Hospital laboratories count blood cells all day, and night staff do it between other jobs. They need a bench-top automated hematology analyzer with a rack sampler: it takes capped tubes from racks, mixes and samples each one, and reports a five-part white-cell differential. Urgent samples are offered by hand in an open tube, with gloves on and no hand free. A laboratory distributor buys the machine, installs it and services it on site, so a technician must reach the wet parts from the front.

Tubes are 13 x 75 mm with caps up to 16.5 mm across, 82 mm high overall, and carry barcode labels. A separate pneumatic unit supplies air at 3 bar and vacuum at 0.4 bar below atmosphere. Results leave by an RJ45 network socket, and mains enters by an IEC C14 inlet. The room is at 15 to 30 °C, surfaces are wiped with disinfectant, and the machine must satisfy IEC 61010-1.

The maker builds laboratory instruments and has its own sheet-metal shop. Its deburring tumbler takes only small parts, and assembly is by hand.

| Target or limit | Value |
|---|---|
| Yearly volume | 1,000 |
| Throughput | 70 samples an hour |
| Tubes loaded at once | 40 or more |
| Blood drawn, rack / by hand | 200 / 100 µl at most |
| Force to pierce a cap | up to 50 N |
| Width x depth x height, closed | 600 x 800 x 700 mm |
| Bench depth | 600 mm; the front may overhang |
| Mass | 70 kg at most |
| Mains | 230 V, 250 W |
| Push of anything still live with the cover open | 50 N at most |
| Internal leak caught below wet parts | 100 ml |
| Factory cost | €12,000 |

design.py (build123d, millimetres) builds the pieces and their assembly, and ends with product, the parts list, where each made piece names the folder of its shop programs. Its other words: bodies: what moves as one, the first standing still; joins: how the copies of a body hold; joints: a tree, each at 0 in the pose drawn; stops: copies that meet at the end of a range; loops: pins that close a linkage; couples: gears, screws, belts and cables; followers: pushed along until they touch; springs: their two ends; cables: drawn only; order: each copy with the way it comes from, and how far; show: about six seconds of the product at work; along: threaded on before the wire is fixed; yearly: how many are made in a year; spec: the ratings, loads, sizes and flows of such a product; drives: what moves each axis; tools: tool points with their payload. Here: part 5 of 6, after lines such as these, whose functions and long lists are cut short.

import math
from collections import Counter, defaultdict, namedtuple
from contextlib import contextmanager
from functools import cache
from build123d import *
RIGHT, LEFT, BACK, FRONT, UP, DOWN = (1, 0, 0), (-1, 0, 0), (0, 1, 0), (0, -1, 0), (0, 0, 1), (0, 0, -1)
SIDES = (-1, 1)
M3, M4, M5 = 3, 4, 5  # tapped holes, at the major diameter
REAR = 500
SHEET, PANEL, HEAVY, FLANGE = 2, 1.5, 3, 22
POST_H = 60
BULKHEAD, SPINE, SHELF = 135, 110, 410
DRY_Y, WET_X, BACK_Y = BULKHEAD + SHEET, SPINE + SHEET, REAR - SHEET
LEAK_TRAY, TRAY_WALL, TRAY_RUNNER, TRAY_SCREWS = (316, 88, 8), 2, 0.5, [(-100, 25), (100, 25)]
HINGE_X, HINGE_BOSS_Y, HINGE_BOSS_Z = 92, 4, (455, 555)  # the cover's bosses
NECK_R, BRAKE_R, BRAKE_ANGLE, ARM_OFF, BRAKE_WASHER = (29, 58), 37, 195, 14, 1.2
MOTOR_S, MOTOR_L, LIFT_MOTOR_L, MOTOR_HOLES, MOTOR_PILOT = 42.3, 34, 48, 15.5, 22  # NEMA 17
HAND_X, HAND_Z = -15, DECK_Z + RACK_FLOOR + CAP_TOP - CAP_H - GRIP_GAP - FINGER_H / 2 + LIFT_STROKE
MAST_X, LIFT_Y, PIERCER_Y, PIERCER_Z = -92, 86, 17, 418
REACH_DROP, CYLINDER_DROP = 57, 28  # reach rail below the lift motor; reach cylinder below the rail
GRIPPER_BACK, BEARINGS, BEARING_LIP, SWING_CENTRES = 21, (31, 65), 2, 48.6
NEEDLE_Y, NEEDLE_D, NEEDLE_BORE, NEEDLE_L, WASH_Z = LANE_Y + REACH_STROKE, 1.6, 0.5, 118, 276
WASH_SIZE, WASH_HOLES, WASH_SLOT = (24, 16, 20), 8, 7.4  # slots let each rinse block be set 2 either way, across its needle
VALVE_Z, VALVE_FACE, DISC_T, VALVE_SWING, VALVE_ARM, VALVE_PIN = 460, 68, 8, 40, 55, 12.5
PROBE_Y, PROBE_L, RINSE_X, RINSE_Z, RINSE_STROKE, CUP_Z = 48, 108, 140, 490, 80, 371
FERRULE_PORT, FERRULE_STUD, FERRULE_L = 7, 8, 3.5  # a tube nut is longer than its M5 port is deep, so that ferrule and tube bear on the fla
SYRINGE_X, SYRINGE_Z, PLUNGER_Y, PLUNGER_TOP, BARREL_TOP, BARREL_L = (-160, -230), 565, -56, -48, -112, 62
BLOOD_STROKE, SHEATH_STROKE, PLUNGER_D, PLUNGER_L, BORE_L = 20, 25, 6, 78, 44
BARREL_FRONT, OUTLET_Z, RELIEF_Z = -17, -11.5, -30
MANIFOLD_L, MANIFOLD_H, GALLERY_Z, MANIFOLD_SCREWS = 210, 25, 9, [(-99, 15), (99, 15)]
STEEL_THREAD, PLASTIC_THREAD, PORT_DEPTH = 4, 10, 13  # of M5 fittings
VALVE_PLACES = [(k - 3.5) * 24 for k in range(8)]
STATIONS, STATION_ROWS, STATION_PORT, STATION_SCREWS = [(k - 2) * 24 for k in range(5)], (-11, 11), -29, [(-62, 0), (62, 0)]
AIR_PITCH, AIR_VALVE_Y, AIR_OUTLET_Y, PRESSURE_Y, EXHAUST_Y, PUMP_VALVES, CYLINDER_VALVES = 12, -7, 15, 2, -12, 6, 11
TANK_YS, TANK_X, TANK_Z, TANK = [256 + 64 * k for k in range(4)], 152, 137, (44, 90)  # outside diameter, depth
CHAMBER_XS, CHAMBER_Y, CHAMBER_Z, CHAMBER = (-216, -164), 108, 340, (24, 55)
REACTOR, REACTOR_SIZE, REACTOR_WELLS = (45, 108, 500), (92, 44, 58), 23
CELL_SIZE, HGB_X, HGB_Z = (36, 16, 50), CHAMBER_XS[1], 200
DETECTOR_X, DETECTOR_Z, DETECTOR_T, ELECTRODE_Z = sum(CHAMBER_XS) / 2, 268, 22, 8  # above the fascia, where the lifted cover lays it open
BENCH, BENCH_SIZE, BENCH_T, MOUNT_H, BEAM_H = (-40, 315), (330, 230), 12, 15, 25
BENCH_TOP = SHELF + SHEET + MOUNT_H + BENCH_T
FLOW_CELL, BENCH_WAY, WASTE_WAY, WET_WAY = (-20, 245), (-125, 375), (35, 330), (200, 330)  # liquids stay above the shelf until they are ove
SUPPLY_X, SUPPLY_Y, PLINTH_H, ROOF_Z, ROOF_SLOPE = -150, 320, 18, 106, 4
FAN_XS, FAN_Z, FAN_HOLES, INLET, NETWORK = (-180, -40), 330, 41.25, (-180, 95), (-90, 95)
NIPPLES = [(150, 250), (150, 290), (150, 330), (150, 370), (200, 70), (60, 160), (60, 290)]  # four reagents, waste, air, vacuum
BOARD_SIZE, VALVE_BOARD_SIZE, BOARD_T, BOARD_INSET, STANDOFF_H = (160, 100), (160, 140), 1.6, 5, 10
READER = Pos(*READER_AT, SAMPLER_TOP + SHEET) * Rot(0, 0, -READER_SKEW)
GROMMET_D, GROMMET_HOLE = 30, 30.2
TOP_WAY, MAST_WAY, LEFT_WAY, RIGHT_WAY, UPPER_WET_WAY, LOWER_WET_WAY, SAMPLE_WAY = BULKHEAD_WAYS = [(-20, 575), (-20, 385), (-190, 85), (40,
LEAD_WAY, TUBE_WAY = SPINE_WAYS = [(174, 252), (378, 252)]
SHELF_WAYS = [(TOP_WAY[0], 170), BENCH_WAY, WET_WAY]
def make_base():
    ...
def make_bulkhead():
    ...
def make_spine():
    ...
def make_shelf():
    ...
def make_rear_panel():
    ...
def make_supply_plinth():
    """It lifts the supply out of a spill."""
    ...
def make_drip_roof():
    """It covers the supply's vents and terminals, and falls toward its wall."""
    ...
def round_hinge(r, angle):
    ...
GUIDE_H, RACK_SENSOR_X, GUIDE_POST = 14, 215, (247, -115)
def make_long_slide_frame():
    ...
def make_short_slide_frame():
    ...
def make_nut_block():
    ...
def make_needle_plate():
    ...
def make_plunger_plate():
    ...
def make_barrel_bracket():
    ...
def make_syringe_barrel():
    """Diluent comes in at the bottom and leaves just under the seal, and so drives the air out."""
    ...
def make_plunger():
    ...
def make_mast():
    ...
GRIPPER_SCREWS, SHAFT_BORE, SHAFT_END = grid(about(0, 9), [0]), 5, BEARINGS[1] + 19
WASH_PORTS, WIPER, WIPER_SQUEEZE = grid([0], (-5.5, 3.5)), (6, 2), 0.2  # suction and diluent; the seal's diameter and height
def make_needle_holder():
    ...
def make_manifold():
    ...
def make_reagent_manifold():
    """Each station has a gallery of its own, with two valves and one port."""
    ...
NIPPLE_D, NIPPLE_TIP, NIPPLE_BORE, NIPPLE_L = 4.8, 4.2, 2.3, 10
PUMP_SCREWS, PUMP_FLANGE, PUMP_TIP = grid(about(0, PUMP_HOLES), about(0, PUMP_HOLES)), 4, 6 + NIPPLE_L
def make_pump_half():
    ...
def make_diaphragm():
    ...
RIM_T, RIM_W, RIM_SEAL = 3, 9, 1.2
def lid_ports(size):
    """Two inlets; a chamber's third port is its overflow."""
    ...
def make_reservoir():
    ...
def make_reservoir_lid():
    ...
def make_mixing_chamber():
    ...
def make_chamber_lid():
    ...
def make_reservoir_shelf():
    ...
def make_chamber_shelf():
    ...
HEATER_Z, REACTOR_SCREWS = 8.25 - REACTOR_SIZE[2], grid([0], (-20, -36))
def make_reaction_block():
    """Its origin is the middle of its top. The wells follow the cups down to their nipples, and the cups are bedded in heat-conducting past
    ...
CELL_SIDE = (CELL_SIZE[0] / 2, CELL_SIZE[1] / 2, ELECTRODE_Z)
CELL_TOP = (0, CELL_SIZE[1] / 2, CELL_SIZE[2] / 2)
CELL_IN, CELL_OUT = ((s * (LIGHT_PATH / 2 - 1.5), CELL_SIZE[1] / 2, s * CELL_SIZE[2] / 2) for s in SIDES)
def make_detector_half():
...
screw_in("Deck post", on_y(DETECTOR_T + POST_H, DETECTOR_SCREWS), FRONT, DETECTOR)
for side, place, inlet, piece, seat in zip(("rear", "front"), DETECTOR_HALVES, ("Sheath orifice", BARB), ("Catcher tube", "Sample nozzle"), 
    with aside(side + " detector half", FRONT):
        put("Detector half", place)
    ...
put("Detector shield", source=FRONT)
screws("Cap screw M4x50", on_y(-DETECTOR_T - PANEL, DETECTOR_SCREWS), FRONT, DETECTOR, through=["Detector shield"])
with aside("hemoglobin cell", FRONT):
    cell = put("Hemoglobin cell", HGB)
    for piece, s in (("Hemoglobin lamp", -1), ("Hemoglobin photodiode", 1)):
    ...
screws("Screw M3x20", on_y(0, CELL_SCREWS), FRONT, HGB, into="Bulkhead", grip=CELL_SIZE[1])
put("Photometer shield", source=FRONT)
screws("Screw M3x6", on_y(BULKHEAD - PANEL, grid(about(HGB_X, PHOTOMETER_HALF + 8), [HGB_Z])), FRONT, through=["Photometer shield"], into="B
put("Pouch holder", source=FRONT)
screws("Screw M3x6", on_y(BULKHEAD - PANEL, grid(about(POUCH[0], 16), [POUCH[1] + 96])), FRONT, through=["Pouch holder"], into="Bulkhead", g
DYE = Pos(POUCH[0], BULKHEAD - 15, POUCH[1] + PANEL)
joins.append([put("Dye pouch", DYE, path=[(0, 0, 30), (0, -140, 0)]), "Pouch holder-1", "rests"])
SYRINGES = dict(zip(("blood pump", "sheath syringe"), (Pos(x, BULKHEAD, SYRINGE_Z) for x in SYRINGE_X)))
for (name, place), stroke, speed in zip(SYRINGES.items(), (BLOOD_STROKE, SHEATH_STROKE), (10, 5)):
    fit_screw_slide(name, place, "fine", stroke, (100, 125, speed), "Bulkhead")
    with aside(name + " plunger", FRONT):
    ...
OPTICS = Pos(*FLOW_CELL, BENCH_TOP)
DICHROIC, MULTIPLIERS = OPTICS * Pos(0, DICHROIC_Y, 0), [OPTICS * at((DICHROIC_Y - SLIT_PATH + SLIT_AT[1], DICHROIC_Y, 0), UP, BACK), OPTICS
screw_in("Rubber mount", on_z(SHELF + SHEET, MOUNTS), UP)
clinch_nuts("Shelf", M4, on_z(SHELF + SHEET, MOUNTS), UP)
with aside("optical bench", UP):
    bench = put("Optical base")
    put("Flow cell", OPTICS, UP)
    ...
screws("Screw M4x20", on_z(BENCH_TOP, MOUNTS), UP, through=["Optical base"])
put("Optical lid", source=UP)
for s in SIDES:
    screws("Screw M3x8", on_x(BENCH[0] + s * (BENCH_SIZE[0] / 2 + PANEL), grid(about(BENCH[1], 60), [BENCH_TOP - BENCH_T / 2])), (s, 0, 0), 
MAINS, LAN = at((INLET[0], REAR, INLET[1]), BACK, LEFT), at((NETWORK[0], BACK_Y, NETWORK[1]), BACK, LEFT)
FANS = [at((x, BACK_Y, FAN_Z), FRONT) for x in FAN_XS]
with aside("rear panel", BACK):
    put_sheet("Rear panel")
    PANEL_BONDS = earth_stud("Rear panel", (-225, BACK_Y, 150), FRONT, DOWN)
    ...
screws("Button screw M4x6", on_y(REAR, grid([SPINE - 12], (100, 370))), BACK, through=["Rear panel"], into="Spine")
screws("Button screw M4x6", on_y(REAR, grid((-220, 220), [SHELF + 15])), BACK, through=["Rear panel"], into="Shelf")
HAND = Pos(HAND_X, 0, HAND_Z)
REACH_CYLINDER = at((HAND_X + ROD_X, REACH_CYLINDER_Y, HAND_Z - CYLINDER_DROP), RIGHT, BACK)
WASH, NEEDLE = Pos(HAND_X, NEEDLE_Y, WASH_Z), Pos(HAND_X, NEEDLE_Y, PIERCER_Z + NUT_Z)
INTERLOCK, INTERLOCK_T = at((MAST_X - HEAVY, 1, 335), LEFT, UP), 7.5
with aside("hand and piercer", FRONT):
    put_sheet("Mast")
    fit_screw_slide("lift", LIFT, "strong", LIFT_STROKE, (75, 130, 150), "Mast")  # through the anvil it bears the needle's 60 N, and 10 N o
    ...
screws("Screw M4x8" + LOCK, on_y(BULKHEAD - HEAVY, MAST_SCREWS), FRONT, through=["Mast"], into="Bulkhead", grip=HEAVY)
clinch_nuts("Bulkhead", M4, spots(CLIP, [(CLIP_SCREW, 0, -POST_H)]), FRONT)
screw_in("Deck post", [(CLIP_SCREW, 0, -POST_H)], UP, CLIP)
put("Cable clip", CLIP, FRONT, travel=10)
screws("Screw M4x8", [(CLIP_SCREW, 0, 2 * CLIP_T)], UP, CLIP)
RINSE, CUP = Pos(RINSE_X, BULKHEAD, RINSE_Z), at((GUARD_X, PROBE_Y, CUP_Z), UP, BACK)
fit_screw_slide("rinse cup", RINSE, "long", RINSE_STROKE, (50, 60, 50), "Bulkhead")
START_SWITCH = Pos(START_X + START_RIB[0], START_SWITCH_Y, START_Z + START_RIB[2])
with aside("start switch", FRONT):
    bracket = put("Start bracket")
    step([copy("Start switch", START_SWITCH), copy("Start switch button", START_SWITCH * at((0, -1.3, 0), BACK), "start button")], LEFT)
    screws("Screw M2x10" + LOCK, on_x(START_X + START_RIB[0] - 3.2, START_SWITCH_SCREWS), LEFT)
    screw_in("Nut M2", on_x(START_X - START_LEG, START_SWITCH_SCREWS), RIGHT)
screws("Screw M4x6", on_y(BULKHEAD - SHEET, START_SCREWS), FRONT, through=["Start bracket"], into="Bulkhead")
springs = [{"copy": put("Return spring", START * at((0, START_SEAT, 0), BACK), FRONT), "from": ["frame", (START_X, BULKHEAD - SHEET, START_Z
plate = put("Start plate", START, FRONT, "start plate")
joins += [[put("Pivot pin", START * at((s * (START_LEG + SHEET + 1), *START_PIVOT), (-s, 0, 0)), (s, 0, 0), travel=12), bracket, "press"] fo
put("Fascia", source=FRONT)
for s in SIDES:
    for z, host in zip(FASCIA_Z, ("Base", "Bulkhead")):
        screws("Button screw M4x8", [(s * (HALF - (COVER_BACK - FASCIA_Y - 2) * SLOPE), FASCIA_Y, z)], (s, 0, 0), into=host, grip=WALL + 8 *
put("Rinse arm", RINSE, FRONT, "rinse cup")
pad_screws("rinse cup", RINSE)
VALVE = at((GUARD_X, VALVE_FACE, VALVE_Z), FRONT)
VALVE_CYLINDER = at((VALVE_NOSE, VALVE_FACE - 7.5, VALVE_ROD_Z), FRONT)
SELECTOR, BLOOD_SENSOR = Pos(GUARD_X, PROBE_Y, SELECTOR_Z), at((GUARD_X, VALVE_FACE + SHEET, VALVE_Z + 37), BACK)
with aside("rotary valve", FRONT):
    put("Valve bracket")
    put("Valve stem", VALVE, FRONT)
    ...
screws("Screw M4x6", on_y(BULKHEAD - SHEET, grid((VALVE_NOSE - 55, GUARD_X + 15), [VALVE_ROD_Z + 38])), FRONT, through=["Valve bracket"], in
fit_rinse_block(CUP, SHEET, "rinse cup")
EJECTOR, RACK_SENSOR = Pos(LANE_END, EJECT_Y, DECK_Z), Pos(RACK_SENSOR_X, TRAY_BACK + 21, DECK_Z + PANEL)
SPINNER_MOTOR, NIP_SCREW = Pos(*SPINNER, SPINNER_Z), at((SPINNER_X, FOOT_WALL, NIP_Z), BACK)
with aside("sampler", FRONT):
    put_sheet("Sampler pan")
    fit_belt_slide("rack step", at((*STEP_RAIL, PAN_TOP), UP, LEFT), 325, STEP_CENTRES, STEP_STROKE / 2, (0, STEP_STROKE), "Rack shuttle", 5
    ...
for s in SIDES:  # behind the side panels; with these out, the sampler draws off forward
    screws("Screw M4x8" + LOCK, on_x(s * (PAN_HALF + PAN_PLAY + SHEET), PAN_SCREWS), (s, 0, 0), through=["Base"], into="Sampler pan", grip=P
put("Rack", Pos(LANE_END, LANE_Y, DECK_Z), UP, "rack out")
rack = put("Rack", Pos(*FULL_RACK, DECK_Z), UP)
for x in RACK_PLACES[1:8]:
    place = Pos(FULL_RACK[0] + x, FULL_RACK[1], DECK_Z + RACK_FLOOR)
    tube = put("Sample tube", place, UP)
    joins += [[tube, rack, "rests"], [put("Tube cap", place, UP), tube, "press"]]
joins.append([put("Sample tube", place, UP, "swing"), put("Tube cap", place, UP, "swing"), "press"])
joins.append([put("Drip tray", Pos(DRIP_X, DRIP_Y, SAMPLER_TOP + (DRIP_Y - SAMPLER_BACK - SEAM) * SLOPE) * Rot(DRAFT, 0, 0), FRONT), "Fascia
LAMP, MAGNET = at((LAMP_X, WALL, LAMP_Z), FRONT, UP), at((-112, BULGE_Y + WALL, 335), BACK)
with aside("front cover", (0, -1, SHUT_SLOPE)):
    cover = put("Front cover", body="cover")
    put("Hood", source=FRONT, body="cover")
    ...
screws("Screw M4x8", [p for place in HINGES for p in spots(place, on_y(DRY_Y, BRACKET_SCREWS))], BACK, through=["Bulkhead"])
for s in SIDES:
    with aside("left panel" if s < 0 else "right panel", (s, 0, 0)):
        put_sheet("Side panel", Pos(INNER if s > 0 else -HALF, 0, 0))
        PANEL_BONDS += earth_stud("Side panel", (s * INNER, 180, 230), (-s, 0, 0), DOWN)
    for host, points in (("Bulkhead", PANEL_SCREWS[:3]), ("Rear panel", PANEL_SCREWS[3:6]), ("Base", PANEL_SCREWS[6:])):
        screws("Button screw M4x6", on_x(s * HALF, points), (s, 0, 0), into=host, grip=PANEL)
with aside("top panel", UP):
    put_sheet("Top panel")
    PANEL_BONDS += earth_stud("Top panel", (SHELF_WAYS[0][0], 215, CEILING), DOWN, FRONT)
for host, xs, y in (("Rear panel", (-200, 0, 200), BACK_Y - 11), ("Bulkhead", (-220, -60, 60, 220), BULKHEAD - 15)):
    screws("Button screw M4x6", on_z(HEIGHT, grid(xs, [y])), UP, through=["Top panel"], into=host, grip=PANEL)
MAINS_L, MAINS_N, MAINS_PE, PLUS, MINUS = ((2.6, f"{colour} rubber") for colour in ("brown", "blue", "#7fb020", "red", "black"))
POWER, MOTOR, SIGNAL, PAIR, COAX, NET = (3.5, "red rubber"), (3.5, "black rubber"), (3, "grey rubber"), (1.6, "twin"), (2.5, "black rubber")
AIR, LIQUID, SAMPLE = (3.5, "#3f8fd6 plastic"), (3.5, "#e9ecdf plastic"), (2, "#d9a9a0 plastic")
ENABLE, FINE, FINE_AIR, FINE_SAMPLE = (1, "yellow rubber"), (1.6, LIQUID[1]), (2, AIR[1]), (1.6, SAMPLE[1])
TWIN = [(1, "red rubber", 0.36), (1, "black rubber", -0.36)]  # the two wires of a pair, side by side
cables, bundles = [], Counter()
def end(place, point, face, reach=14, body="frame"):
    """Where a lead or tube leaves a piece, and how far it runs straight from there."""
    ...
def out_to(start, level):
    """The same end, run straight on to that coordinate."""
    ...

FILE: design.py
def cable(kind, first, *route, bundle=None):
    """From one end round the corners of its route to the other. A corner on a moving body is (body, point); those of a bundle are spread side by side, or by the share given after the point."""
    (d, finish), (*corners, last), shift = kind, route, Vector()
    if bundle:
        k, bundles[bundle] = bundles[bundle], bundles[bundle] + 1
        a, b = (0.55 * min(d, 3.2) * math.sqrt(k + 0.5) * f(2.4 * k) for f in (math.cos, math.sin))
        shift = Vector(a, (a + b) / 2, b)
    corners = [(c[0], Vector(c[1]) + shift * (*c[2:], 1)[0]) if isinstance(c[0], str) else ("frame", Vector(c) + shift) for c in corners]
    path = [(first.body, first.point), (first.body, first.point + first.way * first.reach), *corners, (last.body, last.point + last.way * last.reach), (last.body, last.point)]
    through = [(first.body, first.point, first.way)]
    for k, ((_, before), (body, corner), (_, after)) in enumerate(zip(path, path[1:], path[2:])):
        into, onward = corner - before, after - corner
        room = min(into.length * (0.45 if k else 0.9), onward.length * (0.45 if k < len(path) - 3 else 0.9))
        cut = min(room, max(4 * d, 10) * math.tan(math.radians(into.get_angle(onward)) / 2))
        if cut > 0.5:
            through += [(body, corner - into.normalized() * cut, into.normalized()), (body, corner + onward.normalized() * cut, onward.normalized())]
    through.append((last.body, last.point, -last.way))
    for d, finish, side in TWIN if kind == PAIR else [(d, finish, 0)]:
        beside = [Vector(side, side, side) - heading * side * sum(heading) for *_, heading in through]
        cables.append({"d": d, "finish": finish, "through": [[body, [round(c, 2) for c in point + off], [round(c, 3) for c in heading]] for (body, point, heading), off in zip(through, beside)]})


def plug(board, name, reach=26):
    plugs = {"valve": VALVE_PLUGS, "processor": PROCESSOR_PLUGS}.get(board, STEPPER_PLUGS)
    return end(BOARDS[board], (*plugs[name], BOARD_T), UP, reach)


def barb(place, point, face, reach=14, body="frame"):
    return end(place, tuple(Vector(point) + Vector(face) * BARB_L), face, reach, body)


def forward(opening):
    """Through a grommet of the bulkhead, from the rear."""
    return [(opening[0], DRY_Y + 38, opening[1]), (opening[0], LANE_BACK, opening[1])]


def rightward(opening):
    """Through a grommet of the spine, into the wet bay."""
    return [(SPINE - 75, *opening), (WET_X + 78, *opening)]


LANE_BACK, LANE_FRONT, LANE_LOW, LANE_HIGH, LANE_LEFT = 112, 36, 100, 490, -112
UP_AND_OVER = [(*SHELF_WAYS[0], SHELF - 40), (*SHELF_WAYS[0], TOP_WAY[1]), (TOP_WAY[0], LANE_BACK - 14, TOP_WAY[1])]
UNDER_LEFT_HINGE, UNDER_RIGHT_HINGE = ([(s * HINGE_X - ARM_OFF + s * k * 22, 55, 548) for k in SIDES] for s in SIDES)
ONTO_BENCH = [(*BENCH_WAY, SHELF - 40), (*BENCH_WAY, BENCH_TOP + 63)]
CLIP_Y = BULKHEAD - POST_H - CLIP_R - CLIP_T
HAND_ANCHOR = [*forward(MAST_WAY)[:1], (MAST_WAY[0], CLIP_Y, MAST_WAY[1]), (90, CLIP_Y, MAST_WAY[1]), (90, 72, LANE_LOW + 8), (45, 72, LANE_LOW + 8)]  # the hand's hanging loop
LOW_AND_FORWARD = [(WET_X + 103, 200, 130), *forward(LOWER_WET_WAY)]
ALONG_THE_FLOOR = [*LOW_AND_FORWARD, (LANE_LEFT, LANE_BACK, LOWER_WET_WAY[1])]
UP_THE_LEFT = [*ALONG_THE_FLOOR, (LANE_LEFT, 70, 260)]
UP_THE_MIDDLE = [*LOW_AND_FORWARD, (105, LANE_BACK, LOWER_WET_WAY[1]), (105, 90, 300)]
OVER_THE_TANKS = WET_X + 78, TANK_Z + 40

# Mains, earth and 24 V
terminals, tabs = [end(SUPPLY, point, UP, 30) for point in SUPPLY_TERMINALS], [end(MAINS, point, DOWN, 20) for point in INLET_TABS]
cable(MAINS_L, tabs[0], terminals[0])
cable(MAINS_N, tabs[1], terminals[1])
cable(MAINS_PE, tabs[2], end(EARTH, TAG_LEAD, UP, 30))
to_supply, to_right, to_top, to_left, to_rear = (end(tag, TAG_LEAD, UP, 120 if k else 60) for k, tag in enumerate(BONDS))
rear_tag, left_tag, right_tag, top_tag = (end(tag, TAG_LEAD, UP, 24) for tag in PANEL_BONDS)
cable(MAINS_PE, to_supply, terminals[2])
cable(MAINS_PE, to_rear, rear_tag)
cable(MAINS_PE, to_left, left_tag)
cable(MAINS_PE, to_right, (20, 230, 230), (SPINE - 50, LEAD_WAY[0] + 7, LEAD_WAY[1]), (WET_X + 90, LEAD_WAY[0] + 7, LEAD_WAY[1]), right_tag)
cable(MAINS_PE, to_top, (-60, 230, 300), (*SHELF_WAYS[0], SHELF - 40), (*SHELF_WAYS[0], TOP_WAY[1] - 30), top_tag, bundle="top")
for kind, terminal, side in ((MINUS, terminals[3], 2), (PLUS, terminals[6], -2)):
    inlet = plug("valve", "24 V", 28)
    cable(kind, out_to(terminal, 85), (SUPPLY_X + 30, 190, 85), (70, 195, 200), inlet._replace(point=inlet.point + Vector(side, 0, 0)), bundle="24 V")
for board in ("processor", "upper", "lower"):
    cable(POWER, plug("valve", board, 36), plug(board, "24 V", 36))
for board in ("valve", "upper", "lower"):
    cable(SIGNAL, plug("processor", board + " bus", 20), plug(board, "bus", 20))
cable(NET, plug("processor", "network", 40), (20, 225, 170), (-40, 452, NETWORK[1]), end(LAN, (0, 0, -28), DOWN, 18))
for name, place in zip(("left fan", "right fan"), FANS):
    cable(PAIR, plug("valve", name, 45), end(place, (0, -46, 12), FRONT, 30))


# Motors and home switches
def axis_leads(name, board, channel, bundle, lane, to_motor=(), to_switch=(), body="frame", reach=14):
    socket = (Vector(MOTOR_PLUG_END) - Vector(UP) * (LIFT_MOTOR_L - MOTOR_L) * (name == "lift"), DOWN) if name in ("blood pump", "sheath syringe", "rinse cup", "lift", "piercer") else (MOTOR_PLUG, FRONT)
    cable(MOTOR, plug(board, f"motor {channel}", 32), *lane, *to_motor, end(motor_at[name], *socket, 13, body), bundle=bundle)
    cable(SIGNAL, plug(board, f"home {channel}", 44), *lane, *to_switch, end(switch_at[name], SWITCH_LEAD, BACK, reach, body), bundle=bundle)


for channel, name in enumerate(SYRINGES, 3):
    axis_leads(name, "upper", channel, "top", [*UP_AND_OVER, *UNDER_LEFT_HINGE, (-128, 66, SYRINGE_Z + 46)], reach=70)
axis_leads("rinse cup", "upper", 1, "top", [*UP_AND_OVER, (50, 85, 538), (100, 85, RINSE_Z + 46)], reach=70)
axis_leads("piercer", "upper", 2, "top", [*UP_AND_OVER, (-50, 60, LANE_HIGH + 30)], reach=80)
axis_leads("lift", "lower", 1, "mast", forward(MAST_WAY), reach=70)
axis_leads("swing", "lower", 2, "hand", HAND_ANCHOR, [("reach", (45, 60, HAND_Z + SWING_CENTRES - 15))], [("reach", (45, 60, HAND_Z - 10))], "reach")
axis_leads("rack step", "lower", 4, "left", [*forward(LEFT_WAY), (-208, 45, 72)], [(-208, -68, 72), (-172, -75, 70)], [(-208, 36, 40)])
axis_leads("feed-in", "lower", 3, "right", [*forward(RIGHT_WAY), (155, 60, 40)], [(228, 30, 44), (228, -118, 44)], [(155, -135, 38), (154, -176, 46)])

# Sensors, lamp, heater and spinner
cable(SIGNAL, plug("processor", "reader"), *forward(RIGHT_WAY), (RIGHT_WAY[0], 75, RIGHT_WAY[1]), end(READER, (-7, 30, 10), BACK, 22), bundle="right")
cable(SIGNAL, plug("processor", "rack"), *forward(RIGHT_WAY), (RACK_SENSOR_X - 50, 70, RIGHT_WAY[1]), end(RACK_SENSOR, (0, 6, 3), BACK, 50), bundle="right")
cable(PAIR, plug("processor", "start"), *forward(RIGHT_WAY), (150, LANE_BACK + 8, LANE_LOW + 20), end(START_SWITCH, (0, 14, -4), BACK), bundle="right")
cable(PAIR, plug("valve", "spinner"), *forward(LEFT_WAY), (-208, 45, 72), (-208, -64, 72), out_to(end(SPINNER_MOTOR, (0, 0, -24), DOWN, body="spinner arm"), 70), bundle="left")
cable(PAIR, plug("valve", "interlock", 50), *UP_AND_OVER, (MAST_X + 4, LANE_FRONT + 14, LANE_HIGH), end(INTERLOCK, (14, 0, 3.5), RIGHT, 70), bundle="top")
ALONG_THE_ARM = [("cover", (HINGE_X - ARM_OFF - 10, *point)) for point in (round_hinge(NECK_R[0] + 5, 262), round_hinge(NECK_R[0] + 12, 222), round_hinge(NECK_R[0] + 14, 195), (46, 604), (48, 572))]
cable(PAIR, plug("valve", "lamp", 50), *UP_AND_OVER, (55, 60, 565), *ALONG_THE_ARM, ("cover", (240, 16, 560)), end(LAMP, (0, -5, -4), FRONT, 27, "cover"), bundle="lamp")
for kind, board, name, side in ((SIGNAL, "valve", "heater", -1.5), (PAIR, "processor", "thermistor", 1.5)):
    cable(kind, plug(board, name, 50), *UP_AND_OVER, (REACTOR[0], 62, 545), (REACTOR[0], 62, 480), end(REACTION, (side, -REACTOR_SIZE[1] / 2, HEATER_Z), FRONT, 22), bundle="top")
for k, place in enumerate(DETECTOR_HALVES, 1):
    cable(COAX, plug("processor", f"electrode {k}"), *forward(LEFT_WAY), (DETECTOR_X + (41, -41)[k - 1], 70, 130), barb(place, CELL_SIDE, RIGHT, 14), bundle="left")
for name, s in (("lamp", -1), ("photodiode", 1)):
    cable(PAIR, plug("processor", name), *forward(LEFT_WAY), (HGB_X + s * 18, LANE_BACK - 4, HGB_Z - 75), end(HGB, (s * 22, CELL_SIZE[1] / 2, 0), FRONT, 18), bundle="left")
LASER_TAIL, SCATTER_TAIL = end(OPTICS, (-159, 0, BEAM_H), LEFT), end(OPTICS, (125, 0, BEAM_H), RIGHT, 11)
for kind, name, lead in ((PAIR, "laser", LASER_TAIL), (ENABLE, "laser", LASER_TAIL), (SIGNAL, "forward scatter", SCATTER_TAIL)):
    cable(kind, plug("processor", name, 60), *ONTO_BENCH, (lead.point.X + lead.way.X * 10, FLOW_CELL[1] + 25, BENCH_TOP + 63), lead, bundle="bench")
for name, place in zip(("side scatter", "fluorescence"), MULTIPLIERS):
    cable(SIGNAL, plug("processor", name, 60), *ONTO_BENCH, end(place, (0, 30, 52), UP, 11), bundle="bench")

PAST_THE_RINSE_MOTOR = [*UP_AND_OVER, (50, 80, 538), (100, 78, 533), (185, 82, 533)]
cable(PAIR, plug("valve", "reagent heater", 50), *PAST_THE_RINSE_MOTOR, end(WARMER, (-12, 27, 12), BACK, 20), bundle="top")

# Float switches, pressure and blood sensors, and the switches of cylinders and gripper
TO_THE_WET_SIDE = [(SPINE - 50, *LEAD_WAY), (WET_X + 76, *LEAD_WAY)]

for place in TANKS:
    cable(PAIR, plug("valve", "floats"), *TO_THE_WET_SIDE, (WET_X + 76, LEAD_WAY[0], TANK_Z + 38), end(place, (0, 0, RIM_T + FLOAT_THREAD), UP, 25), bundle="wet valves")
for place, lane, bundle in zip(LEAK_TRAYS, ([*TO_THE_WET_SIDE, (WET_X + 100, 215, 120), (WET_X + 75, 472, 60)], [UP_AND_OVER[0], (*SHELF_WAYS[0], SHELF + 40), (160, 180, SHELF + 30), (150, 262, SHELF + 22)],
                                             [*forward(RIGHT_WAY), (72, 90, 50)]), ("wet valves", "top", "right")):
    cable(PAIR, plug("valve", "floats"), *lane, end(place, (TAPE[0] / 2, 0, TRAY_WALL + 2.5), RIGHT, 6), bundle=bundle)
for place in places["Pressure sensor"]:
    lead = end(place, (0, 0, GAUGE_L), UP, 13)
    cable(SIGNAL, plug("valve", "gauges", 34), (30, 200, 300), (35, lead.point.Y + lead.way.Y * lead.reach, lead.point.Z), lead, bundle="gauges")
cable(SIGNAL, plug("valve", "gauges", 50), *PAST_THE_RINSE_MOTOR, end(BLOOD_SENSOR, (0, -6, 5), FRONT, 14), bundle="top")
cable(SIGNAL, plug("valve", "cylinders", 50), *UP_AND_OVER, *UNDER_RIGHT_HINGE, (116, 24, 554), end(VALVE_CYLINDER, CYLINDER_LEAD, UP, 26), bundle="top")
cable(SIGNAL, plug("valve", "cylinders", 44), *HAND_ANCHOR, ("lift", (42, 50, HAND_Z - 36)), ("lift", (-5, 40, HAND_Z - 34)), end(REACH_CYLINDER, CYLINDER_LEAD, UP, 16, "lift"), bundle="hand")
INTO_THE_SHAFT = [("reach", (45, SHAFT_END - 4, HAND_Z - 25)), ("reach", (HAND_X + 30, SHAFT_END + 7, HAND_Z))]
cable(PAIR, plug("valve", "cylinders", 44), *HAND_ANCHOR, *INTO_THE_SHAFT, ("reach", (HAND_X, SHAFT_END + 7, HAND_Z + 1.2), 0), ("swing", (HAND_X, GRIPPER_BACK + 5, HAND_Z + 1.2), 0),
      end(HAND, GRIPPER_LEAD, BACK, 1.5, "swing"), bundle="hand")
cable(SIGNAL, plug("valve", "cylinders", 44), *forward(LEFT_WAY), end(EJECTOR, EJECT_LEAD, BACK, 22), bundle="left")

# Valve leads, eight to a plug
coils = [(socket := end(place, SOLENOID_PLUG, UP, 16), [*TO_THE_WET_SIDE, (WET_X + 76, LEAD_WAY[0], socket.point.Z + 4)], "wet valves") for place in places["Solenoid valve"]]
coils += [(socket := end(place, (0, 0, AIR_VALVE_H), UP, 16), [(SPINE - 80, LEAD_WAY[0] + 16, socket.point.Z)], "air valves") for place in places["Air valve"]]
coils += [(end(WHITE_CHARGE, (-8, 0, 18), LEFT, 10), forward(MAST_WAY), "mast"), (end(CUP_SELECTOR, (-8, 0, 18), LEFT, 10), [*forward(MAST_WAY), (0, 112, 358), (50, 112, 358)], "mast"),
          (end(RED_CHARGE, (-8, 0, 18), LEFT, 10), [*forward(LEFT_WAY), (-244, 115, 130)], "left"), (end(DYE_PUMP, (-8, 0, 18), LEFT, 10), UP_AND_OVER, "top"),
          (end(SELECTOR, (-10, 8, 28), LEFT, 16), [*PAST_THE_RINSE_MOTOR[:-1], (150, 79, 500), (165, 78, 440)], "top"),
          (end(TANK_VALVE, (-8, 0, 18), LEFT, 12), TO_THE_WET_SIDE, "wet valves")]
for k, (socket, lane, bundle) in enumerate(coils):
    cable(PAIR, plug("valve", f"manifold {k // 8 + 1}", 26), *lane, socket, bundle=bundle)

INLET_ROW, OUTLET_ROW = STATION_ROWS


def valve(place, k, row=0):
    """The barb of a manifold's valve, counted from the front; each tube runs out to a plane of its own."""
    plane = 28 + 4 * k + 8 * ([WASTE, REAGENTS, DILUENT].index(place))
    return end(place * Pos((STATIONS if row else VALVE_PLACES)[k], row, MANIFOLD_H), SOLENOID_TIP, UP, plane)


def outlet(place, k):
    """The fitting in an air manifold's outlet, counted from the front."""
    count = PUMP_VALVES if place == PUMP_AIR else CYLINDER_VALVES
    tall = INLINE_L if place == CYLINDER_AIR and CYLINDER_OUTLETS[k] == "Speed controller" else BARB_L
    return end(place * Pos(0, 0, tall), air_base(count).outlets[k], UP, 66 + 3 * k - tall)


def rocker(place, k, reach=10):
    """The lower (-1), common (0) or upper (1) barb of a rocker valve."""
    return end(place, (0, k * ROCKER_PITCH, ROCKER_H + FINE_BARB), UP, reach)


def dipped(cup, point):
    """A fine tube that is pushed through the lid, down into the liquid."""
    return end(cup, point, UP, 30 - point[2])


def gallery(place, face):
    return barb(HERE, tuple(Vector(spot(place, (0, 0, GALLERY_Z))) + Vector(face) * MANIFOLD_L / 2), face, 16 if face == BACK else 12)


def station(k):
    return barb(REAGENTS, (STATIONS[k], STATION_PORT, GALLERY_Z), FRONT, 12)


def beside(start, other):
    """The other end, run out to the same plane."""
    return out_to(other, (start.point + start.way * start.reach).X)


def wet_side(pump, reach):
    return end(PUMPS[pump], (0, 0, PUMP_TIP), UP, reach)


def lid_port(place, size, k, reach=14):
    return end(place, (*lid_ports(size)[k], 2 * RIM_T + NIPPLE_L), UP, reach)


def into_tank(tank, k, side):
    """The last corner, ahead of a reservoir or behind it, and that port of its lid."""
    return (OVER_THE_TANKS[0], tank.position.Y + side * 20, OVER_THE_TANKS[1]), lid_port(tank, TANK, k, 18)


def drain(place, size, reach=13):
    return end(place, (0, 0, -size[1] - NIPPLE_L), DOWN, reach)


def nipple(k, reach=20):
    return end(HERE, (NIPPLES[k][0], REAR - 20, NIPPLES[k][1]), FRONT, reach)


def disc(k, angle, reach=13):
    """A nipple of the rear (0) or the front (1) disc of the rotary valve."""
    return end(VALVE * Pos(0, 0, 2 * DISC_T * k), disc_port(angle, 28), (*disc_port(angle, 1)[:2], 0), reach)


def barrel_port(name, point, face, length=BARB_L, reach=14):
    return end(SYRINGES[name] * Pos(0, PLUNGER_Y, BARREL_TOP), tuple(Vector(point) + Vector(face) * length), face, reach)


def arm_of(place, face, reach=12):
    """That arm of a tee."""
    return barb(place, (0, 0, BRANCH_Z), face, reach)


def flow_port(k, reach):
    """The fitting in a port of the flow cell. The sample's tube goes through its nut to the port's floor."""
    face, depth = FLOW_PORTS[k]
    return barb(OPTICS, flow_seat(face), face, reach) if k else end(OPTICS, flow_seat(face, depth), face, reach)


# Air, in polyurethane tube. The first regulator gives the cylinders 2.5 bar; their valves vent through silencers. Four of them send bubbles through orifices to the floors of the chambers, and so mix them.
# The second gives the pumps 1.6 bar; their manifold has vacuum in its other gallery, so each diaphragm is sucked back to fill and pressed to dose.
# Its last valve holds the waste chamber under vacuum, or empties it with 0.7 bar through the third regulator. The trap stands between that chamber and all air parts, and its float shuts the vacuum off.
# The fourth regulator keeps 0.7 bar on the diluent reservoir, whose own valve turns it to vacuum between samples, to refill.
(first_in, first_out), (second_out, second_in), (third_in, third_out), (fourth_in, fourth_out) = ([end(place, point, face) for point, face in zip(REGULATOR_PORTS, (LEFT, RIGHT))] for place in REGULATORS)
cable(AIR, nipple(5, 13), first_in._replace(reach=12))
(PUMP_TEE, AIR_TEE), PUMP_ENDS = places["Run tee"], air_base(PUMP_VALVES).ends
cable(AIR, first_out, (SPINE - 40, 420, 290), arm_of(AIR_TEE, RIGHT, 22))
cable(AIR, arm_of(AIR_TEE, UP), (SPINE - 45, 440, 300), (SPINE - 72, 440, 160), (SPINE - 72, 185, 160), second_in)
cable(AIR, second_out, (SPINE - 50, 250, 104), (SPINE - 50, 222, 150), (SPINE - 32, 215, 283), (SPINE - 14, 195, 295), arm_of(PUMP_TEE, UP))
cable(AIR, arm_of(PUMP_TEE, RIGHT, 30), (SPINE - 50, 268, 240), (SPINE - 40, 299, 175), fourth_in)
cable(AIR, fourth_out, (SPINE - 25, 212, 178), (SPINE - 40, LEAD_WAY[0] - 7, LEAD_WAY[1] - 30), (SPINE - 40, LEAD_WAY[0] - 7, LEAD_WAY[1]), (WET_X + 66, LEAD_WAY[0] - 7, LEAD_WAY[1]), rocker(TANK_VALVE, -1, 34))
cable(AIR, nipple(6), (SPINE - 30, 420, 330), barb(PUMP_AIR, PUMP_ENDS[1][1], RIGHT))
for k, place in enumerate(PUMPS):
    cable(AIR, source := outlet(PUMP_AIR, k), beside(source, end(place, (0, 0, -PUMP_TIP), DOWN)))
cable(AIR, outlet(PUMP_AIR, 5), (SPINE - 60, 366, 140), third_in)
cable(AIR, third_out, (SPINE - 75, 286, 251), *rightward(TUBE_WAY), *into_tank(TRAP, 0, 1), bundle="spine")
cable(AIR, lid_port(TRAP, TANK, 1, 24), lid_port(WASTE_TANK, TANK, 1, 24))
cable(FINE_AIR, outlet(CYLINDER_AIR, 0), *HAND_ANCHOR, *INTO_THE_SHAFT, ("reach", (HAND_X, SHAFT_END + 7, HAND_Z - 1), 0), end(HAND * Pos(0, FINE_BARB, 0), GRIPPER_PORT, BACK, 10, "swing"), bundle="hand")
for k in (0, 1):
    cable(AIR, outlet(CYLINDER_AIR, 1 + k), *HAND_ANCHOR, ("lift", (42, 50, HAND_Z - 36)), *[("lift", (HAND_X + 1, 40, HAND_Z - CYLINDER_DROP), 0)] * k, barb(REACH_CYLINDER, CYLINDER_PORTS[k], UP, 12, "lift"), bundle="hand")
    cable(AIR, outlet(CYLINDER_AIR, 3 + k), *UP_AND_OVER, *UNDER_RIGHT_HINGE, (116, 24, 554), barb(VALVE_CYLINDER, CYLINDER_PORTS[k], UP, 14 + 5 * k), bundle="top")
    cable(AIR, outlet(CYLINDER_AIR, 5 + k), (-150, 190, 160), *forward(LEFT_WAY), barb(EJECTOR, EJECT_PORTS[k], BACK, 20 + 6 * k), bundle="left")
    cable(FINE, outlet(CYLINDER_AIR, 7 + k), *UP_AND_OVER, dipped(REACTION_CUPS[k], (0, 0, 2.5 - CHAMBER[1])), bundle="top")
    cable(FINE, outlet(CYLINDER_AIR, 9 + k), *UP_AND_OVER, *UNDER_LEFT_HINGE, (-128, 50, 470), (-128, 60, 372), dipped(CHAMBERS[k], (0, 0, 2.5 - CHAMBER[1])), bundle="top")

# Supply and waste. Vacuum from the waste gallery primes both reservoirs; the check valves in the rear nipples let reagents only in and waste only out.
for k, (tank, user) in enumerate(((DILUENT_TANK, valve(DILUENT, 7)), (LYSE_TANK, valve(REAGENTS, 1, INLET_ROW)))):
    cable(LIQUID, nipple(k), (WET_X + 92, 440, NIPPLES[k][1] - 10), *into_tank(tank, 0, 1), bundle="supply")
    cable(LIQUID, user, (user.point.X + user.reach, tank.position.Y, 80), (TANK_X + 32, tank.position.Y, 45), (TANK_X + 28, tank.position.Y, drain(tank, TANK).point.Z - 13), drain(tank, TANK))
cable(LIQUID, source := valve(WASTE, 5), (source.point.X + source.reach, 215, 160), rocker(TANK_VALVE, 1, 22))
cable(LIQUID, rocker(TANK_VALVE, 0, 30), (WET_X + 62, 212, 135), (WET_X + 50, 218, TANK_Z + 36), lid_port(DILUENT_TANK, TANK, 1, 18))
cable(LIQUID, valve(WASTE, 6), *into_tank(LYSE_TANK, 1, 1))
for k in (2, 3):
    cable(LIQUID, nipple(k), (WET_X + 105, 420, NIPPLES[k][1] - 15), valve(REAGENTS, k, INLET_ROW), bundle="supply")
cable(LIQUID, gallery(WASTE, BACK), (WET_X + 45, 425, 250), (WET_X + 51, 432, TANK_Z + 55), lid_port(WASTE_TANK, TANK, 0, 18))
cable(LIQUID, port := station(4), (WET_X + 62, port.point.Y, port.point.Z - port.reach), (WET_X + 62, 149, 234), (WET_X + 40, 149, 310), gallery(WASTE, FRONT))  # the last station belongs to the waste gallery
cable(LIQUID, drain(WASTE_TANK, TANK), (NIPPLES[4][0], 440, 26), nipple(4, 36))

# A chamber that fails to drain overflows down a tube on to the front tray's tape.
RIGHT_OF_THE_CUPS, LEFT_OF_THE_CHAMBERS = [(100, 76, 534), (100, 76, 440), (98, 124, 330), (98, 124, 130), (68, 122, 70)], [(-249, 96, 378), (-249, 96, 110), (-228, 100, 70)]
for k, (cup, before) in enumerate(zip(REACTION_CUPS + CHAMBERS, ([(40, 76, 536)], [], [], [(-200, 90, 380)]))):
    lane, outward = (RIGHT_OF_THE_CUPS, RIGHT) if k < 2 else (LEFT_OF_THE_CHAMBERS, LEFT)
    mouth = end(LEAK_TRAYS[-1], (outward[0] * 125, 8 + 5 * (k % 2), TRAY_WALL + LIQUID[0] / 2), outward, 16)
    cable(LIQUID, lid_port(cup, CHAMBER, 2, 18), *before, *lane, mouth, bundle=f"overflow {k // 2}")

# Dosing. The outer two pumps work on the diluent gallery, which takes in the first station, and give 1 ml each. The others have a station each: they fill through its lower valve and dose through its upper one.
# Both white-cell reagents pass the reagent heater, and enter their cups at 41 C. The dye's own pump gives two strokes of 20 microlitres, under the liquid.
DILUENT_TEE = places["Long tee"][0]
cable(LIQUID, arm_of(DILUENT_TEE, LEFT), (WET_X + 48, 149, 350), (WET_X + 48, 149, 225), wet_side(0, 26))
cable(LIQUID, arm_of(DILUENT_TEE, RIGHT), (WET_X + 54, 155, 396), (WET_X + 54, 155, 234), (WET_X + 40, station(0).point.Y, 234), station(0))
cable(LIQUID, gallery(DILUENT, BACK), (WET_X + 56, 420, 350), wet_side(4, 32))
for k in range(1, 4):
    cable(LIQUID, port := station(k), (WET_X + 46 + 4 * k, port.point.Y, port.point.Z - port.reach), wet_side(k, 26 + 4 * k))
cable(SAMPLE, end(DYE, (0, 0, 93), UP, 10), (10, 92, 360), (-10, 88, 440), rocker(DYE_PUMP, -1))
cable(FINE, rocker(DYE_PUMP, 1), (-15, 90, 528), dipped(REACTION_CUPS[0], (*lid_ports(CHAMBER)[1], 6.5 - CHAMBER[1])))
TO_THE_VALVE = [*forward(UPPER_WET_WAY), (247, 100, 410), (247, 60, 420)]
BEHIND_THE_VALVE = [*forward(UPPER_WET_WAY), (UPPER_WET_WAY[0], 77, 478), (130, 77, 478)]
cable(LIQUID, valve(DILUENT, 0), *TO_THE_VALVE, disc(0, RED_PORT), bundle="upper wet")
cable(LIQUID, valve(DILUENT, 4), *BEHIND_THE_VALVE, (130, 58, 455), disc(0, HGB_PORT), bundle="upper wet")
for k, name, onward, angle in ((1, "DIFF", [(251, 84, 488)], DIFF_PORT), (2, "BASO", [(175, 80, 486), (150, 78, 486), (148, 60, 486)], BASO_PORT)):
    cold, warm = (barb(WARMER, port, UP, 12) for port in WARMER_PORTS[name])
    cable(LIQUID, valve(REAGENTS, k, OUTLET_ROW), (WET_X + 120, 215, 350), *forward(UPPER_WET_WAY), (UPPER_WET_WAY[0], 88, 440), cold, bundle="upper wet")
    cable(SAMPLE, warm, *onward, disc(0, angle))
cable(LIQUID, valve(REAGENTS, 3, OUTLET_ROW), *UP_THE_LEFT, (LANE_LEFT - 8, 100, 372), lid_port(CHAMBERS[1], CHAMBER, 1, 16), bundle="lower wet")

# Between doses the gallery stands open to its reservoir, which feeds rinse and sheaths at a steady 0.7 bar: a sample takes 16 ml of the 63 that it holds.
# Rinsing: diluent goes in at the top of each rinse block and is sucked off below. It flushes both syringes from below, and through the blood pump the rotary valve and the bore of needle or probe.
# Each syringe's relief valve opens at 2.5 bar, to the waste.
for source, z in ((valve(DILUENT, 1), 1), (valve(WASTE, 0), 0)):
    cable(LIQUID, source, *TO_THE_VALVE[:2], (UPPER_WET_WAY[0], 82, 470), (176, 82, 470), (176, 80, 418), (174, PROBE_Y, 418), barb(CUP, (0, WASH_SIZE[1] / 2, WASH_PORTS[z][1]), BACK, 17 - 5 * z, "rinse cup"), bundle="upper wet")
for source, z in ((valve(DILUENT, 2), 1), (valve(WASTE, 1), 0)):
    cable(LIQUID, source, *UP_THE_MIDDLE, (60, 24, 290), barb(WASH, (0, WASH_SIZE[1] / 2, WASH_PORTS[z][1]), BACK, 11), bundle="lower wet")
for k, name in enumerate(SYRINGES):
    cable(LIQUID, valve(DILUENT, 6 - k), *UP_THE_LEFT, (LANE_LEFT - 6, 75, 366), barrel_port(name, (0, 0, -BARREL_L), DOWN), bundle="lower wet")
    cable(LIQUID, arm_of(places["Long tee"][1], (RIGHT, LEFT)[k], 8), (WET_X + 58, STATIONS[-1] + REAGENTS.position.Y + (30, -12)[k], (310, 283)[k]), (WET_X + 100, 320, 280), *UP_THE_LEFT, (LANE_LEFT - 12, 40, 380),
          barrel_port(name, (0, BARREL_FRONT, RELIEF_Z), FRONT, INLINE_L), bundle="lower wet")

# Blood, in PTFE tube of 0.5 bore as far as the sensor, and of 0.8 beyond. The selector opens either the probe or the needle to the rotary valve. Behind an air gap the pump takes 150 microlitres from a rack's tube,
# or 85 by hand; then the point is drawn out, and the pump pulls that slug on until the sensor behind the valve sees it, within 300 of its 565 microlitres. The portions are washed on into their chambers.
ACROSS = [(160, LANE_FRONT, LANE_HIGH), (LANE_LEFT, LANE_FRONT + 40, LANE_HIGH), (LANE_LEFT, 70, 420)]
from_needle, to_valve = (end(SELECTOR * Pos(0, -FINE_BARB, 0), point, FRONT, 9) for point in SELECTOR_BARBS)
sensor_in, sensor_out = (end(BLOOD_SENSOR, (s * (14 + FINE_BARB), 3.5, 5), (s, 0, 0), 10) for s in SIDES)
cable(FINE_SAMPLE, from_needle, (120, 20, 425), (50, 8, 425), (50, 8, 318), (22, NEEDLE_Y, 318), ("piercer", (20, NEEDLE_Y, 422)), end(NEEDLE, (0, 0, WASH_SIZE[2] / 2 - FERRULE_PORT), UP, 28, "piercer"))
cable(FINE_SAMPLE, to_valve, (168, 28, 428), disc(1, BLOOD_PORT))
cable(FINE_SAMPLE, disc(0, BLOOD_PORT), (163, 78, 462), sensor_in)
cable(SAMPLE, sensor_out, (232, 82, 512), (165, 78, 512), (100, 76, 505), ACROSS[1], (LANE_LEFT - 14, 50, 470), barrel_port("blood pump", (0, BARREL_FRONT, OUTLET_Z), FRONT), bundle="across")
cable(SAMPLE, disc(1, RED_PORT), (246, 28, 425), (170, 26, 425), *ACROSS, (LANE_LEFT - 12, 97, 374), lid_port(CHAMBERS[0], CHAMBER, 0, 16), bundle="across")
cable(SAMPLE, disc(1, HGB_PORT), *ACROSS, (LANE_LEFT - 12, 97, 374), lid_port(CHAMBERS[1], CHAMBER, 0, 16), bundle="across")
cable(SAMPLE, disc(1, BASO_PORT), (100, 42, LANE_HIGH), (70, 70, 532), lid_port(REACTION_CUPS[1], CHAMBER, 0, 16))
cable(SAMPLE, disc(1, DIFF_PORT), (240, 26, 495), (100, 26, 500), (30, 70, 535), lid_port(REACTION_CUPS[0], CHAMBER, 0, 19))

# Counting. Vacuum draws a dilution from its chamber through a charge valve and past the nozzle, to the waste. Then that valve turns to the sheath syringe,
# which pushes 10 microlitres to clear the capillary and then a measured volume of what stands in the line into the sheath: 12 microlitres of the red cells' 77, 40 of the white cells' 140.
# The flow cell's orifice holds its sheath to 0.16 ml/s, or 5.3 m/s on the axis, so that a cell's pulse lasts 6 microseconds.
# The same way drains each chamber, and a further dose rinses chamber and line. The hemoglobin cell fills from below, and its air leaves by the top.
SYRINGE_TEE = places["Long tee"][2]
cable(SAMPLE, drain(CHAMBERS[0], CHAMBER), (-226, 92, 215), rocker(RED_CHARGE, 1))
cable(SAMPLE, arm_of(SYRINGE_TEE, LEFT), (-252, 70, 380), (-252, 80, 235), (-240, 88, 173), rocker(RED_CHARGE, -1))
cable(SAMPLE, rocker(RED_CHARGE, 0, 16), (-226, 40, 185), (DETECTOR_X, 30, 215), arm_of(NOZZLE, RIGHT))
cable(LIQUID, valve(WASTE, 2), *UP_THE_LEFT, (LANE_LEFT - 8, 50, 320), (DETECTOR_X + 25, 28, 320), arm_of(NOZZLE, LEFT, 32), bundle="lower wet")
cable(LIQUID, valve(WASTE, 3), *ALONG_THE_FLOOR, (HGB_X, 78, 130), arm_of(CATCHER, RIGHT, 40), bundle="lower wet")
for half, row in zip(DETECTOR_HALVES, STATION_ROWS):
    cable(LIQUID, valve(REAGENTS, 0, row), *UP_THE_LEFT, (LANE_LEFT - 8, 55, 320), barb(half, CELL_TOP, UP, 18), bundle="lower wet")
cable(SAMPLE, drain(CHAMBERS[1], CHAMBER, 20), (HGB_X - 3.5, 104, HGB_Z - 46), barb(HGB, CELL_IN, DOWN, 12))
cable(LIQUID, valve(WASTE, 4), *ALONG_THE_FLOOR, (LANE_LEFT - 14, 112, 200), (LANE_LEFT - 16, 122, HGB_Z + 50), barb(HGB, CELL_OUT, UP, 16), bundle="lower wet")
cable(SAMPLE, drain(REACTION_CUPS[0], CHAMBER, 12), (30, 96, 412), (62, 92, 410), rocker(CUP_SELECTOR, -1))
cable(SAMPLE, drain(REACTION_CUPS[1], CHAMBER, 12), (78, 92, 412), rocker(CUP_SELECTOR, 1))
cable(SAMPLE, rocker(CUP_SELECTOR, 0, 14), rocker(WHITE_CHARGE, 1, 14))

cable(SAMPLE, arm_of(SYRINGE_TEE, RIGHT), (-190, 40, 470), (LANE_LEFT, 60, LANE_HIGH - 10), (-35, 82, 440), (0, 86, 380), rocker(WHITE_CHARGE, -1))
SHELF_TUBE_Z = BENCH_TOP + FLOW_PORT_Z
cable(FINE_SAMPLE, rocker(WHITE_CHARGE, 0, 8), (-5, 96, 415), (SAMPLE_WAY[0], 110, SAMPLE_WAY[1]), (SAMPLE_WAY[0], 160, SAMPLE_WAY[1]), (-48, 188, SHELF_TUBE_Z), flow_port(0, 36))
for k, source, aside_by in ((1, valve(REAGENTS, 4, INLET_ROW), 0), (2, valve(DILUENT, 3), -5)):
    x, y = WET_WAY[0], WET_WAY[1] + aside_by
    cable(LIQUID, source, (x + 25, y, SHELF - 30), (x, y, SHELF - 14), (x, y, SHELF_TUBE_Z + 4), (150, (port := flow_port(k, 20)).point.Y + port.way.Y * 20, SHELF_TUBE_Z), port)
x, y = WET_WAY[0], WET_WAY[1] + 5
cable(LIQUID, valve(WASTE, 7), (x + 25, y, SHELF - 30), (x, y, SHELF - 14), (x, y, SHELF_TUBE_Z + 4), (150, y, SHELF + 9), (*WASTE_WAY, SHELF + 9), (*WASTE_WAY, BENCH_TOP + 63), end(OPTICS, (0, 0, BEAM_H + 21), UP, 17))


if __name__ == "__main__":
    assembly = Compound(children=[
        places["Base"][0] * make_base(),  # Base-1
        *[place * make_foot() for place in places["Foot"]],  # Foot
        *[place * make_clinch_nut(M5) for place in places["Clinch nut M5"]],  # Clinch nut M5
        *[place * make_screw(*SCREWS["Screw M5x12"]) for place in places["Screw M5x12"]],  # Screw M5x12
        places["Bulkhead"][0] * make_bulkhead(),  # Bulkhead-1
        *[place * make_clinch_nut(M4) for place in places["Clinch nut M4"]],  # Clinch nut M4
        *[place * make_screw(*SCREWS["Screw M4x6"]) for place in places["Screw M4x6"]],  # Screw M4x6
        places["Spine"][0] * make_spine(),  # Spine-1
        *[place * make_grommet(24, GROMMET_D, 34, 2.2, SHEET) for place in places["Grommet"]],  # Grommet
        *[place * make_ring(M3, 4.2, STANDOFF_H + SHEET) for place in places["Board standoff"]],  # Board standoff
        *[place * make_stepper_board() for place in places["Stepper board"]],  # Stepper board
        *[place * make_screw(*SCREWS["Screw M3x6"]) for place in places["Screw M3x6"]],  # Screw M3x6
        places["Valve board"][0] * make_valve_board(),  # Valve board-1
        places["Processor board"][0] * make_processor_board(),  # Processor board-1
        places["Reservoir shelf"][0] * make_reservoir_shelf(),  # Reservoir shelf-1
        *[place * make_reservoir() for place in places["Reservoir"]],  # Reservoir
        *[place * make_o_ring(40, 1.5) for place in places["Reservoir O-ring"]],  # Reservoir O-ring
        *[place * make_reservoir_lid() for place in places["Reservoir lid"]],  # Reservoir lid
        *[place * make_float_switch() for place in places["Float switch"]],  # Float switch
        *[place * make_clinch_nut(M3) for place in places["Hardened clinch nut M3"]],  # Hardened clinch nut M3
        *[place * make_screw(*SCREWS["Screw M3x10"]) for place in places["Screw M3x10"]],  # Screw M3x10
        places["Drain cap"][0] * make_drain_cap(),  # Drain cap-1
        *[place * make_pump_half() for place in places["Pump half"]],  # Pump half
        *[place * make_diaphragm() for place in places["Diaphragm"]],  # Diaphragm
        *[place * make_clinch_nut(M3) for place in places["Clinch nut M3"]],  # Clinch nut M3
        *[place * make_screw(*SCREWS["Screw M3x12"]) for place in places["Screw M3x12"]],  # Screw M3x12
        *[place * make_manifold() for place in places["Manifold"]],  # Manifold
        *[place * make_solenoid_valve() for place in places["Solenoid valve"]],  # Solenoid valve
        *[place * make_hose_barb(PLASTIC_THREAD) for place in places["Long hose barb"]],  # Long hose barb
        *[place * make_screw(*SCREWS["Screw M4x30"]) for place in places["Screw M4x30"]],  # Screw M4x30
        places["Pump air manifold"][0] * make_air_manifold(PUMP_VALVES),  # Pump air manifold-1
        places["Cylinder air manifold"][0] * make_air_manifold(CYLINDER_VALVES),  # Cylinder air manifold-1
        *[place * make_air_valve() for place in places["Air valve"]],  # Air valve
        *[place * make_inline_valve(STEEL_THREAD, knob=True) for place in places["Speed controller"]],  # Speed controller
        *[place * make_hose_barb(STEEL_THREAD, 0.1) for place in places["Bubble orifice"]],  # Bubble orifice
        *[place * make_pressure_sensor() for place in places["Pressure sensor"]],  # Pressure sensor
        *[place * make_silencer() for place in places["Silencer"]],  # Silencer
        places["Reagent manifold"][0] * make_reagent_manifold(),  # Reagent manifold-1
        *[place * make_regulator() for place in places["Air regulator"]],  # Air regulator
        places["Power supply"][0] * make_power_supply(),  # Power supply-1
        places["Supply plinth"][0] * make_supply_plinth(),  # Supply plinth-1
        places["Drip roof"][0] * make_drip_roof(),  # Drip roof-1
        *[place * make_ring(0, M4, 12) for place in places["Earth stud"]],  # Earth stud
        *[place * make_ring_terminal() for place in places["Earth tag"]],  # Earth tag
        *[place * make_lock_nut(M4, 7, 3.2, 5) for place in places["Lock nut M4"]],  # Lock nut M4
        places["Shelf"][0] * make_shelf(),  # Shelf-1
        places["Reaction block"][0] * make_reaction_block(),  # Reaction block-1
        places["Cartridge heater"][0] * make_ring(0, 6.5, 40),  # Cartridge heater-1
        *[place * make_set_screw() for place in places["Set screw M3x5"]],  # Set screw M3x5
        *[place * make_mixing_chamber() for place in places["Mixing chamber"]],  # Mixing chamber
        *[place * make_chamber_lid() for place in places["Chamber lid"]],  # Chamber lid
        *[place * make_ring(4.3, 10, 5) for place in places["Insulating spacer"]],  # Insulating spacer
        *[place * make_screw(*SCREWS["Screw M4x12"]) for place in places["Screw M4x12"]],  # Screw M4x12
        places["Chamber shelf"][0] * make_chamber_shelf(),  # Chamber shelf-1
        *[place * make_rocker_valve(-1, 0, 1) for place in places["Rocker valve"]],  # Rocker valve
        places["Dye pump"][0] * make_rocker_valve(-1, 1),  # Dye pump-1
        places["Reagent heater"][0] * make_reagent_heater(),  # Reagent heater-1
        *[place * make_detector_half() for place in places["Detector half"]],  # Detector half
        *[place * make_electrode() for place in places["Electrode"]],  # Electrode
        places["Sheath orifice"][0] * make_hose_barb(PLASTIC_THREAD, 0.2),  # Sheath orifice-1
        places["Catcher tube"][0] * make_catcher_tube(),  # Catcher tube-1
        places["Sample nozzle"][0] * make_sample_nozzle(),  # Sample nozzle-1
        *[place * make_screw(*SCREWS["Cap screw M4x50"]) for place in places["Cap screw M4x50"]],  # Cap screw M4x50
        places["Aperture"][0] * make_ring(0.4, 8, 3.5),  # Aperture-1
        places["Hemoglobin cell"][0] * make_hemoglobin_cell(),  # Hemoglobin cell-1
        places["Hemoglobin lamp"][0] * make_led(),  # Hemoglobin lamp-1
        places["Hemoglobin photodiode"][0] * make_led(),  # Hemoglobin photodiode-1
        *[place * make_screw(*SCREWS["Screw M3x20"]) for place in places["Screw M3x20"]],  # Screw M3x20
        places["Detector shield"][0] * make_detector_shield(),  # Detector shield-1
        places["Photometer shield"][0] * make_photometer_shield(),  # Photometer shield-1
        places["Pouch holder"][0] * make_pouch_holder(),  # Pouch holder-1
        places["Dye pouch"][0] * make_dye_pouch(),  # Dye pouch-1
        *[place * make_short_slide_frame() for place in places["Short slide frame"]],  # Short slide frame
        *[place * make_rail(100) for place in places["Rail 100"]],  # Rail 100
        *[place * make_carriage() for place in places["Carriage"]],  # Carriage
        *[place * make_screw(*SCREWS["Screw M3x8, thread lock"]) for place in places["Screw M3x8, thread lock"]],  # Screw M3x8, thread lock
        *[place * make_home_switch() for place in places["Home switch"]],  # Home switch
        *[place * make_screw(*SCREWS["Screw M3x6, nylon patch"]) for place in places["Screw M3x6, nylon patch"]],  # Screw M3x6, nylon patch
        *[place * make_stepper(8) for place in places["Screw motor Tr8x2 100"]],  # Screw motor Tr8x2 100
        *[place * make_lead_screw(100) for place in places["Lead screw Tr8x2 100"]],  # Lead screw Tr8x2 100
        *[place * make_lead_nut() for place in places["Lead nut Tr8x2 100"]],  # Lead nut Tr8x2 100
        *[place * make_screw(*SCREWS["Screw M3x6, thread lock"]) for place in places["Screw M3x6, thread lock"]],  # Screw M3x6, thread lock
        *[place * make_nut_block() for place in places["Nut block"]],  # Nut block
        *[place * make_screw(*SCREWS["Cap screw M3x30, thread lock"]) for place in places["Cap screw M3x30, thread lock"]],  # Cap screw M3x30, thread lock
        *[place * make_screw(*SCREWS["Screw M4x8, thread lock"]) for place in places["Screw M4x8, thread lock"]],  # Screw M4x8, thread lock
        *[place * make_plunger_plate() for place in places["Plunger plate"]],  # Plunger plate
        *[place * make_plunger() for place in places["Plunger"]],  # Plunger
        *[place * make_syringe_barrel() for place in places["Syringe barrel"]],  # Syringe barrel
        *[place * make_o_ring(PLUNGER_D, 1.5) for place in places["Plunger O-ring"]],  # Plunger O-ring
        *[place * make_barrel_bracket() for place in places["Barrel bracket"]],  # Barrel bracket
        *[place * make_screw(*SCREWS["Screw M3x8"]) for place in places["Screw M3x8"]],  # Screw M3x8
        *[place * make_branch(PLASTIC_THREAD, LEFT, RIGHT) for place in places["Long tee"]],  # Long tee
        *[place * make_inline_valve(PLASTIC_THREAD) for place in places["Relief valve"]],  # Relief valve
        *[place * make_screw(*SCREWS["Screw M4x10, thread lock"]) for place in places["Screw M4x10, thread lock"]],  # Screw M4x10, thread lock
        *[place * make_rubber_mount() for place in places["Rubber mount"]],  # Rubber mount
        places["Optical base"][0] * make_optical_base(),  # Optical base-1
        *[place * make_optic_holder() for place in places["Optic holder"]],  # Optic holder
        *[place * make_ring(0, DOWEL_D, 16) for place in places["Dowel pin"]],  # Dowel pin
        *[place * make_set_screw(10) for place in places["Adjusting screw"]],  # Adjusting screw
        places["Laser module"][0] * make_optic_module(50),  # Laser module-1
        *[place * make_screw(*SCREWS["Screw M4x20"]) for place in places["Screw M4x20"]],  # Screw M4x20
        places["Lens cell"][0] * make_lens_cell(),  # Lens cell-1
        places["Forward scatter detector"][0] * make_optic_module(36),  # Forward scatter detector-1
        places["Fluorescence filter"][0] * make_lens_cell(),  # Fluorescence filter-1
        places["Dichroic mirror cube"][0] * make_dichroic_cube(),  # Dichroic mirror cube-1
        *[place * make_photomultiplier() for place in places["Photomultiplier"]],  # Photomultiplier
        places["Flow cell"][0] * make_flow_cell(),  # Flow cell-1
        places["Optical lid"][0] * make_optical_lid(),  # Optical lid-1
        places["Rear panel"][0] * make_rear_panel(),  # Rear panel-1
        places["Mains inlet"][0] * make_mains_inlet(),  # Mains inlet-1
        places["Network socket"][0] * make_network_socket(),  # Network socket-1
        *[place * make_panel_nipple() for place in places["Reagent nipple"]],  # Reagent nipple
        places["Waste nipple"][0] * make_panel_nipple(),  # Waste nipple-1
        *[place * make_panel_nipple() for place in places["Panel nipple"]],  # Panel nipple
        *[place * make_nut(8, 13, 4) for place in places["Nipple nut"]],  # Nipple nut
        *[place * make_fan_frame() for place in places["Fan frame"]],  # Fan frame
        *[place * make_fan_rotor() for place in places["Fan rotor"]],  # Fan rotor
        *[place * make_screw(*SCREWS["Button screw M4x35"]) for place in places["Button screw M4x35"]],  # Button screw M4x35
        *[place * make_screw(*SCREWS["Button screw M4x6"]) for place in places["Button screw M4x6"]],  # Button screw M4x6
        places["Mast"][0] * make_mast(),  # Mast-1
        *[place * make_long_slide_frame() for place in places["Long slide frame"]],  # Long slide frame
        *[place * make_rail(150) for place in places["Rail 150"]],  # Rail 150
        *[place * make_stepper(8) for place in places["Screw motor Tr8x8 150"]],  # Screw motor Tr8x8 150
        *[place * make_lead_screw(150) for place in places["Lead screw Tr8x8 150"]],  # Lead screw Tr8x8 150
        *[place * make_lead_nut() for place in places["Lead nut Tr8x8 150"]],  # Lead nut Tr8x8 150
        places["Needle plate"][0] * make_needle_plate(),  # Needle plate-1
        places["Needle holder"][0] * make_needle_holder(),  # Needle holder-1
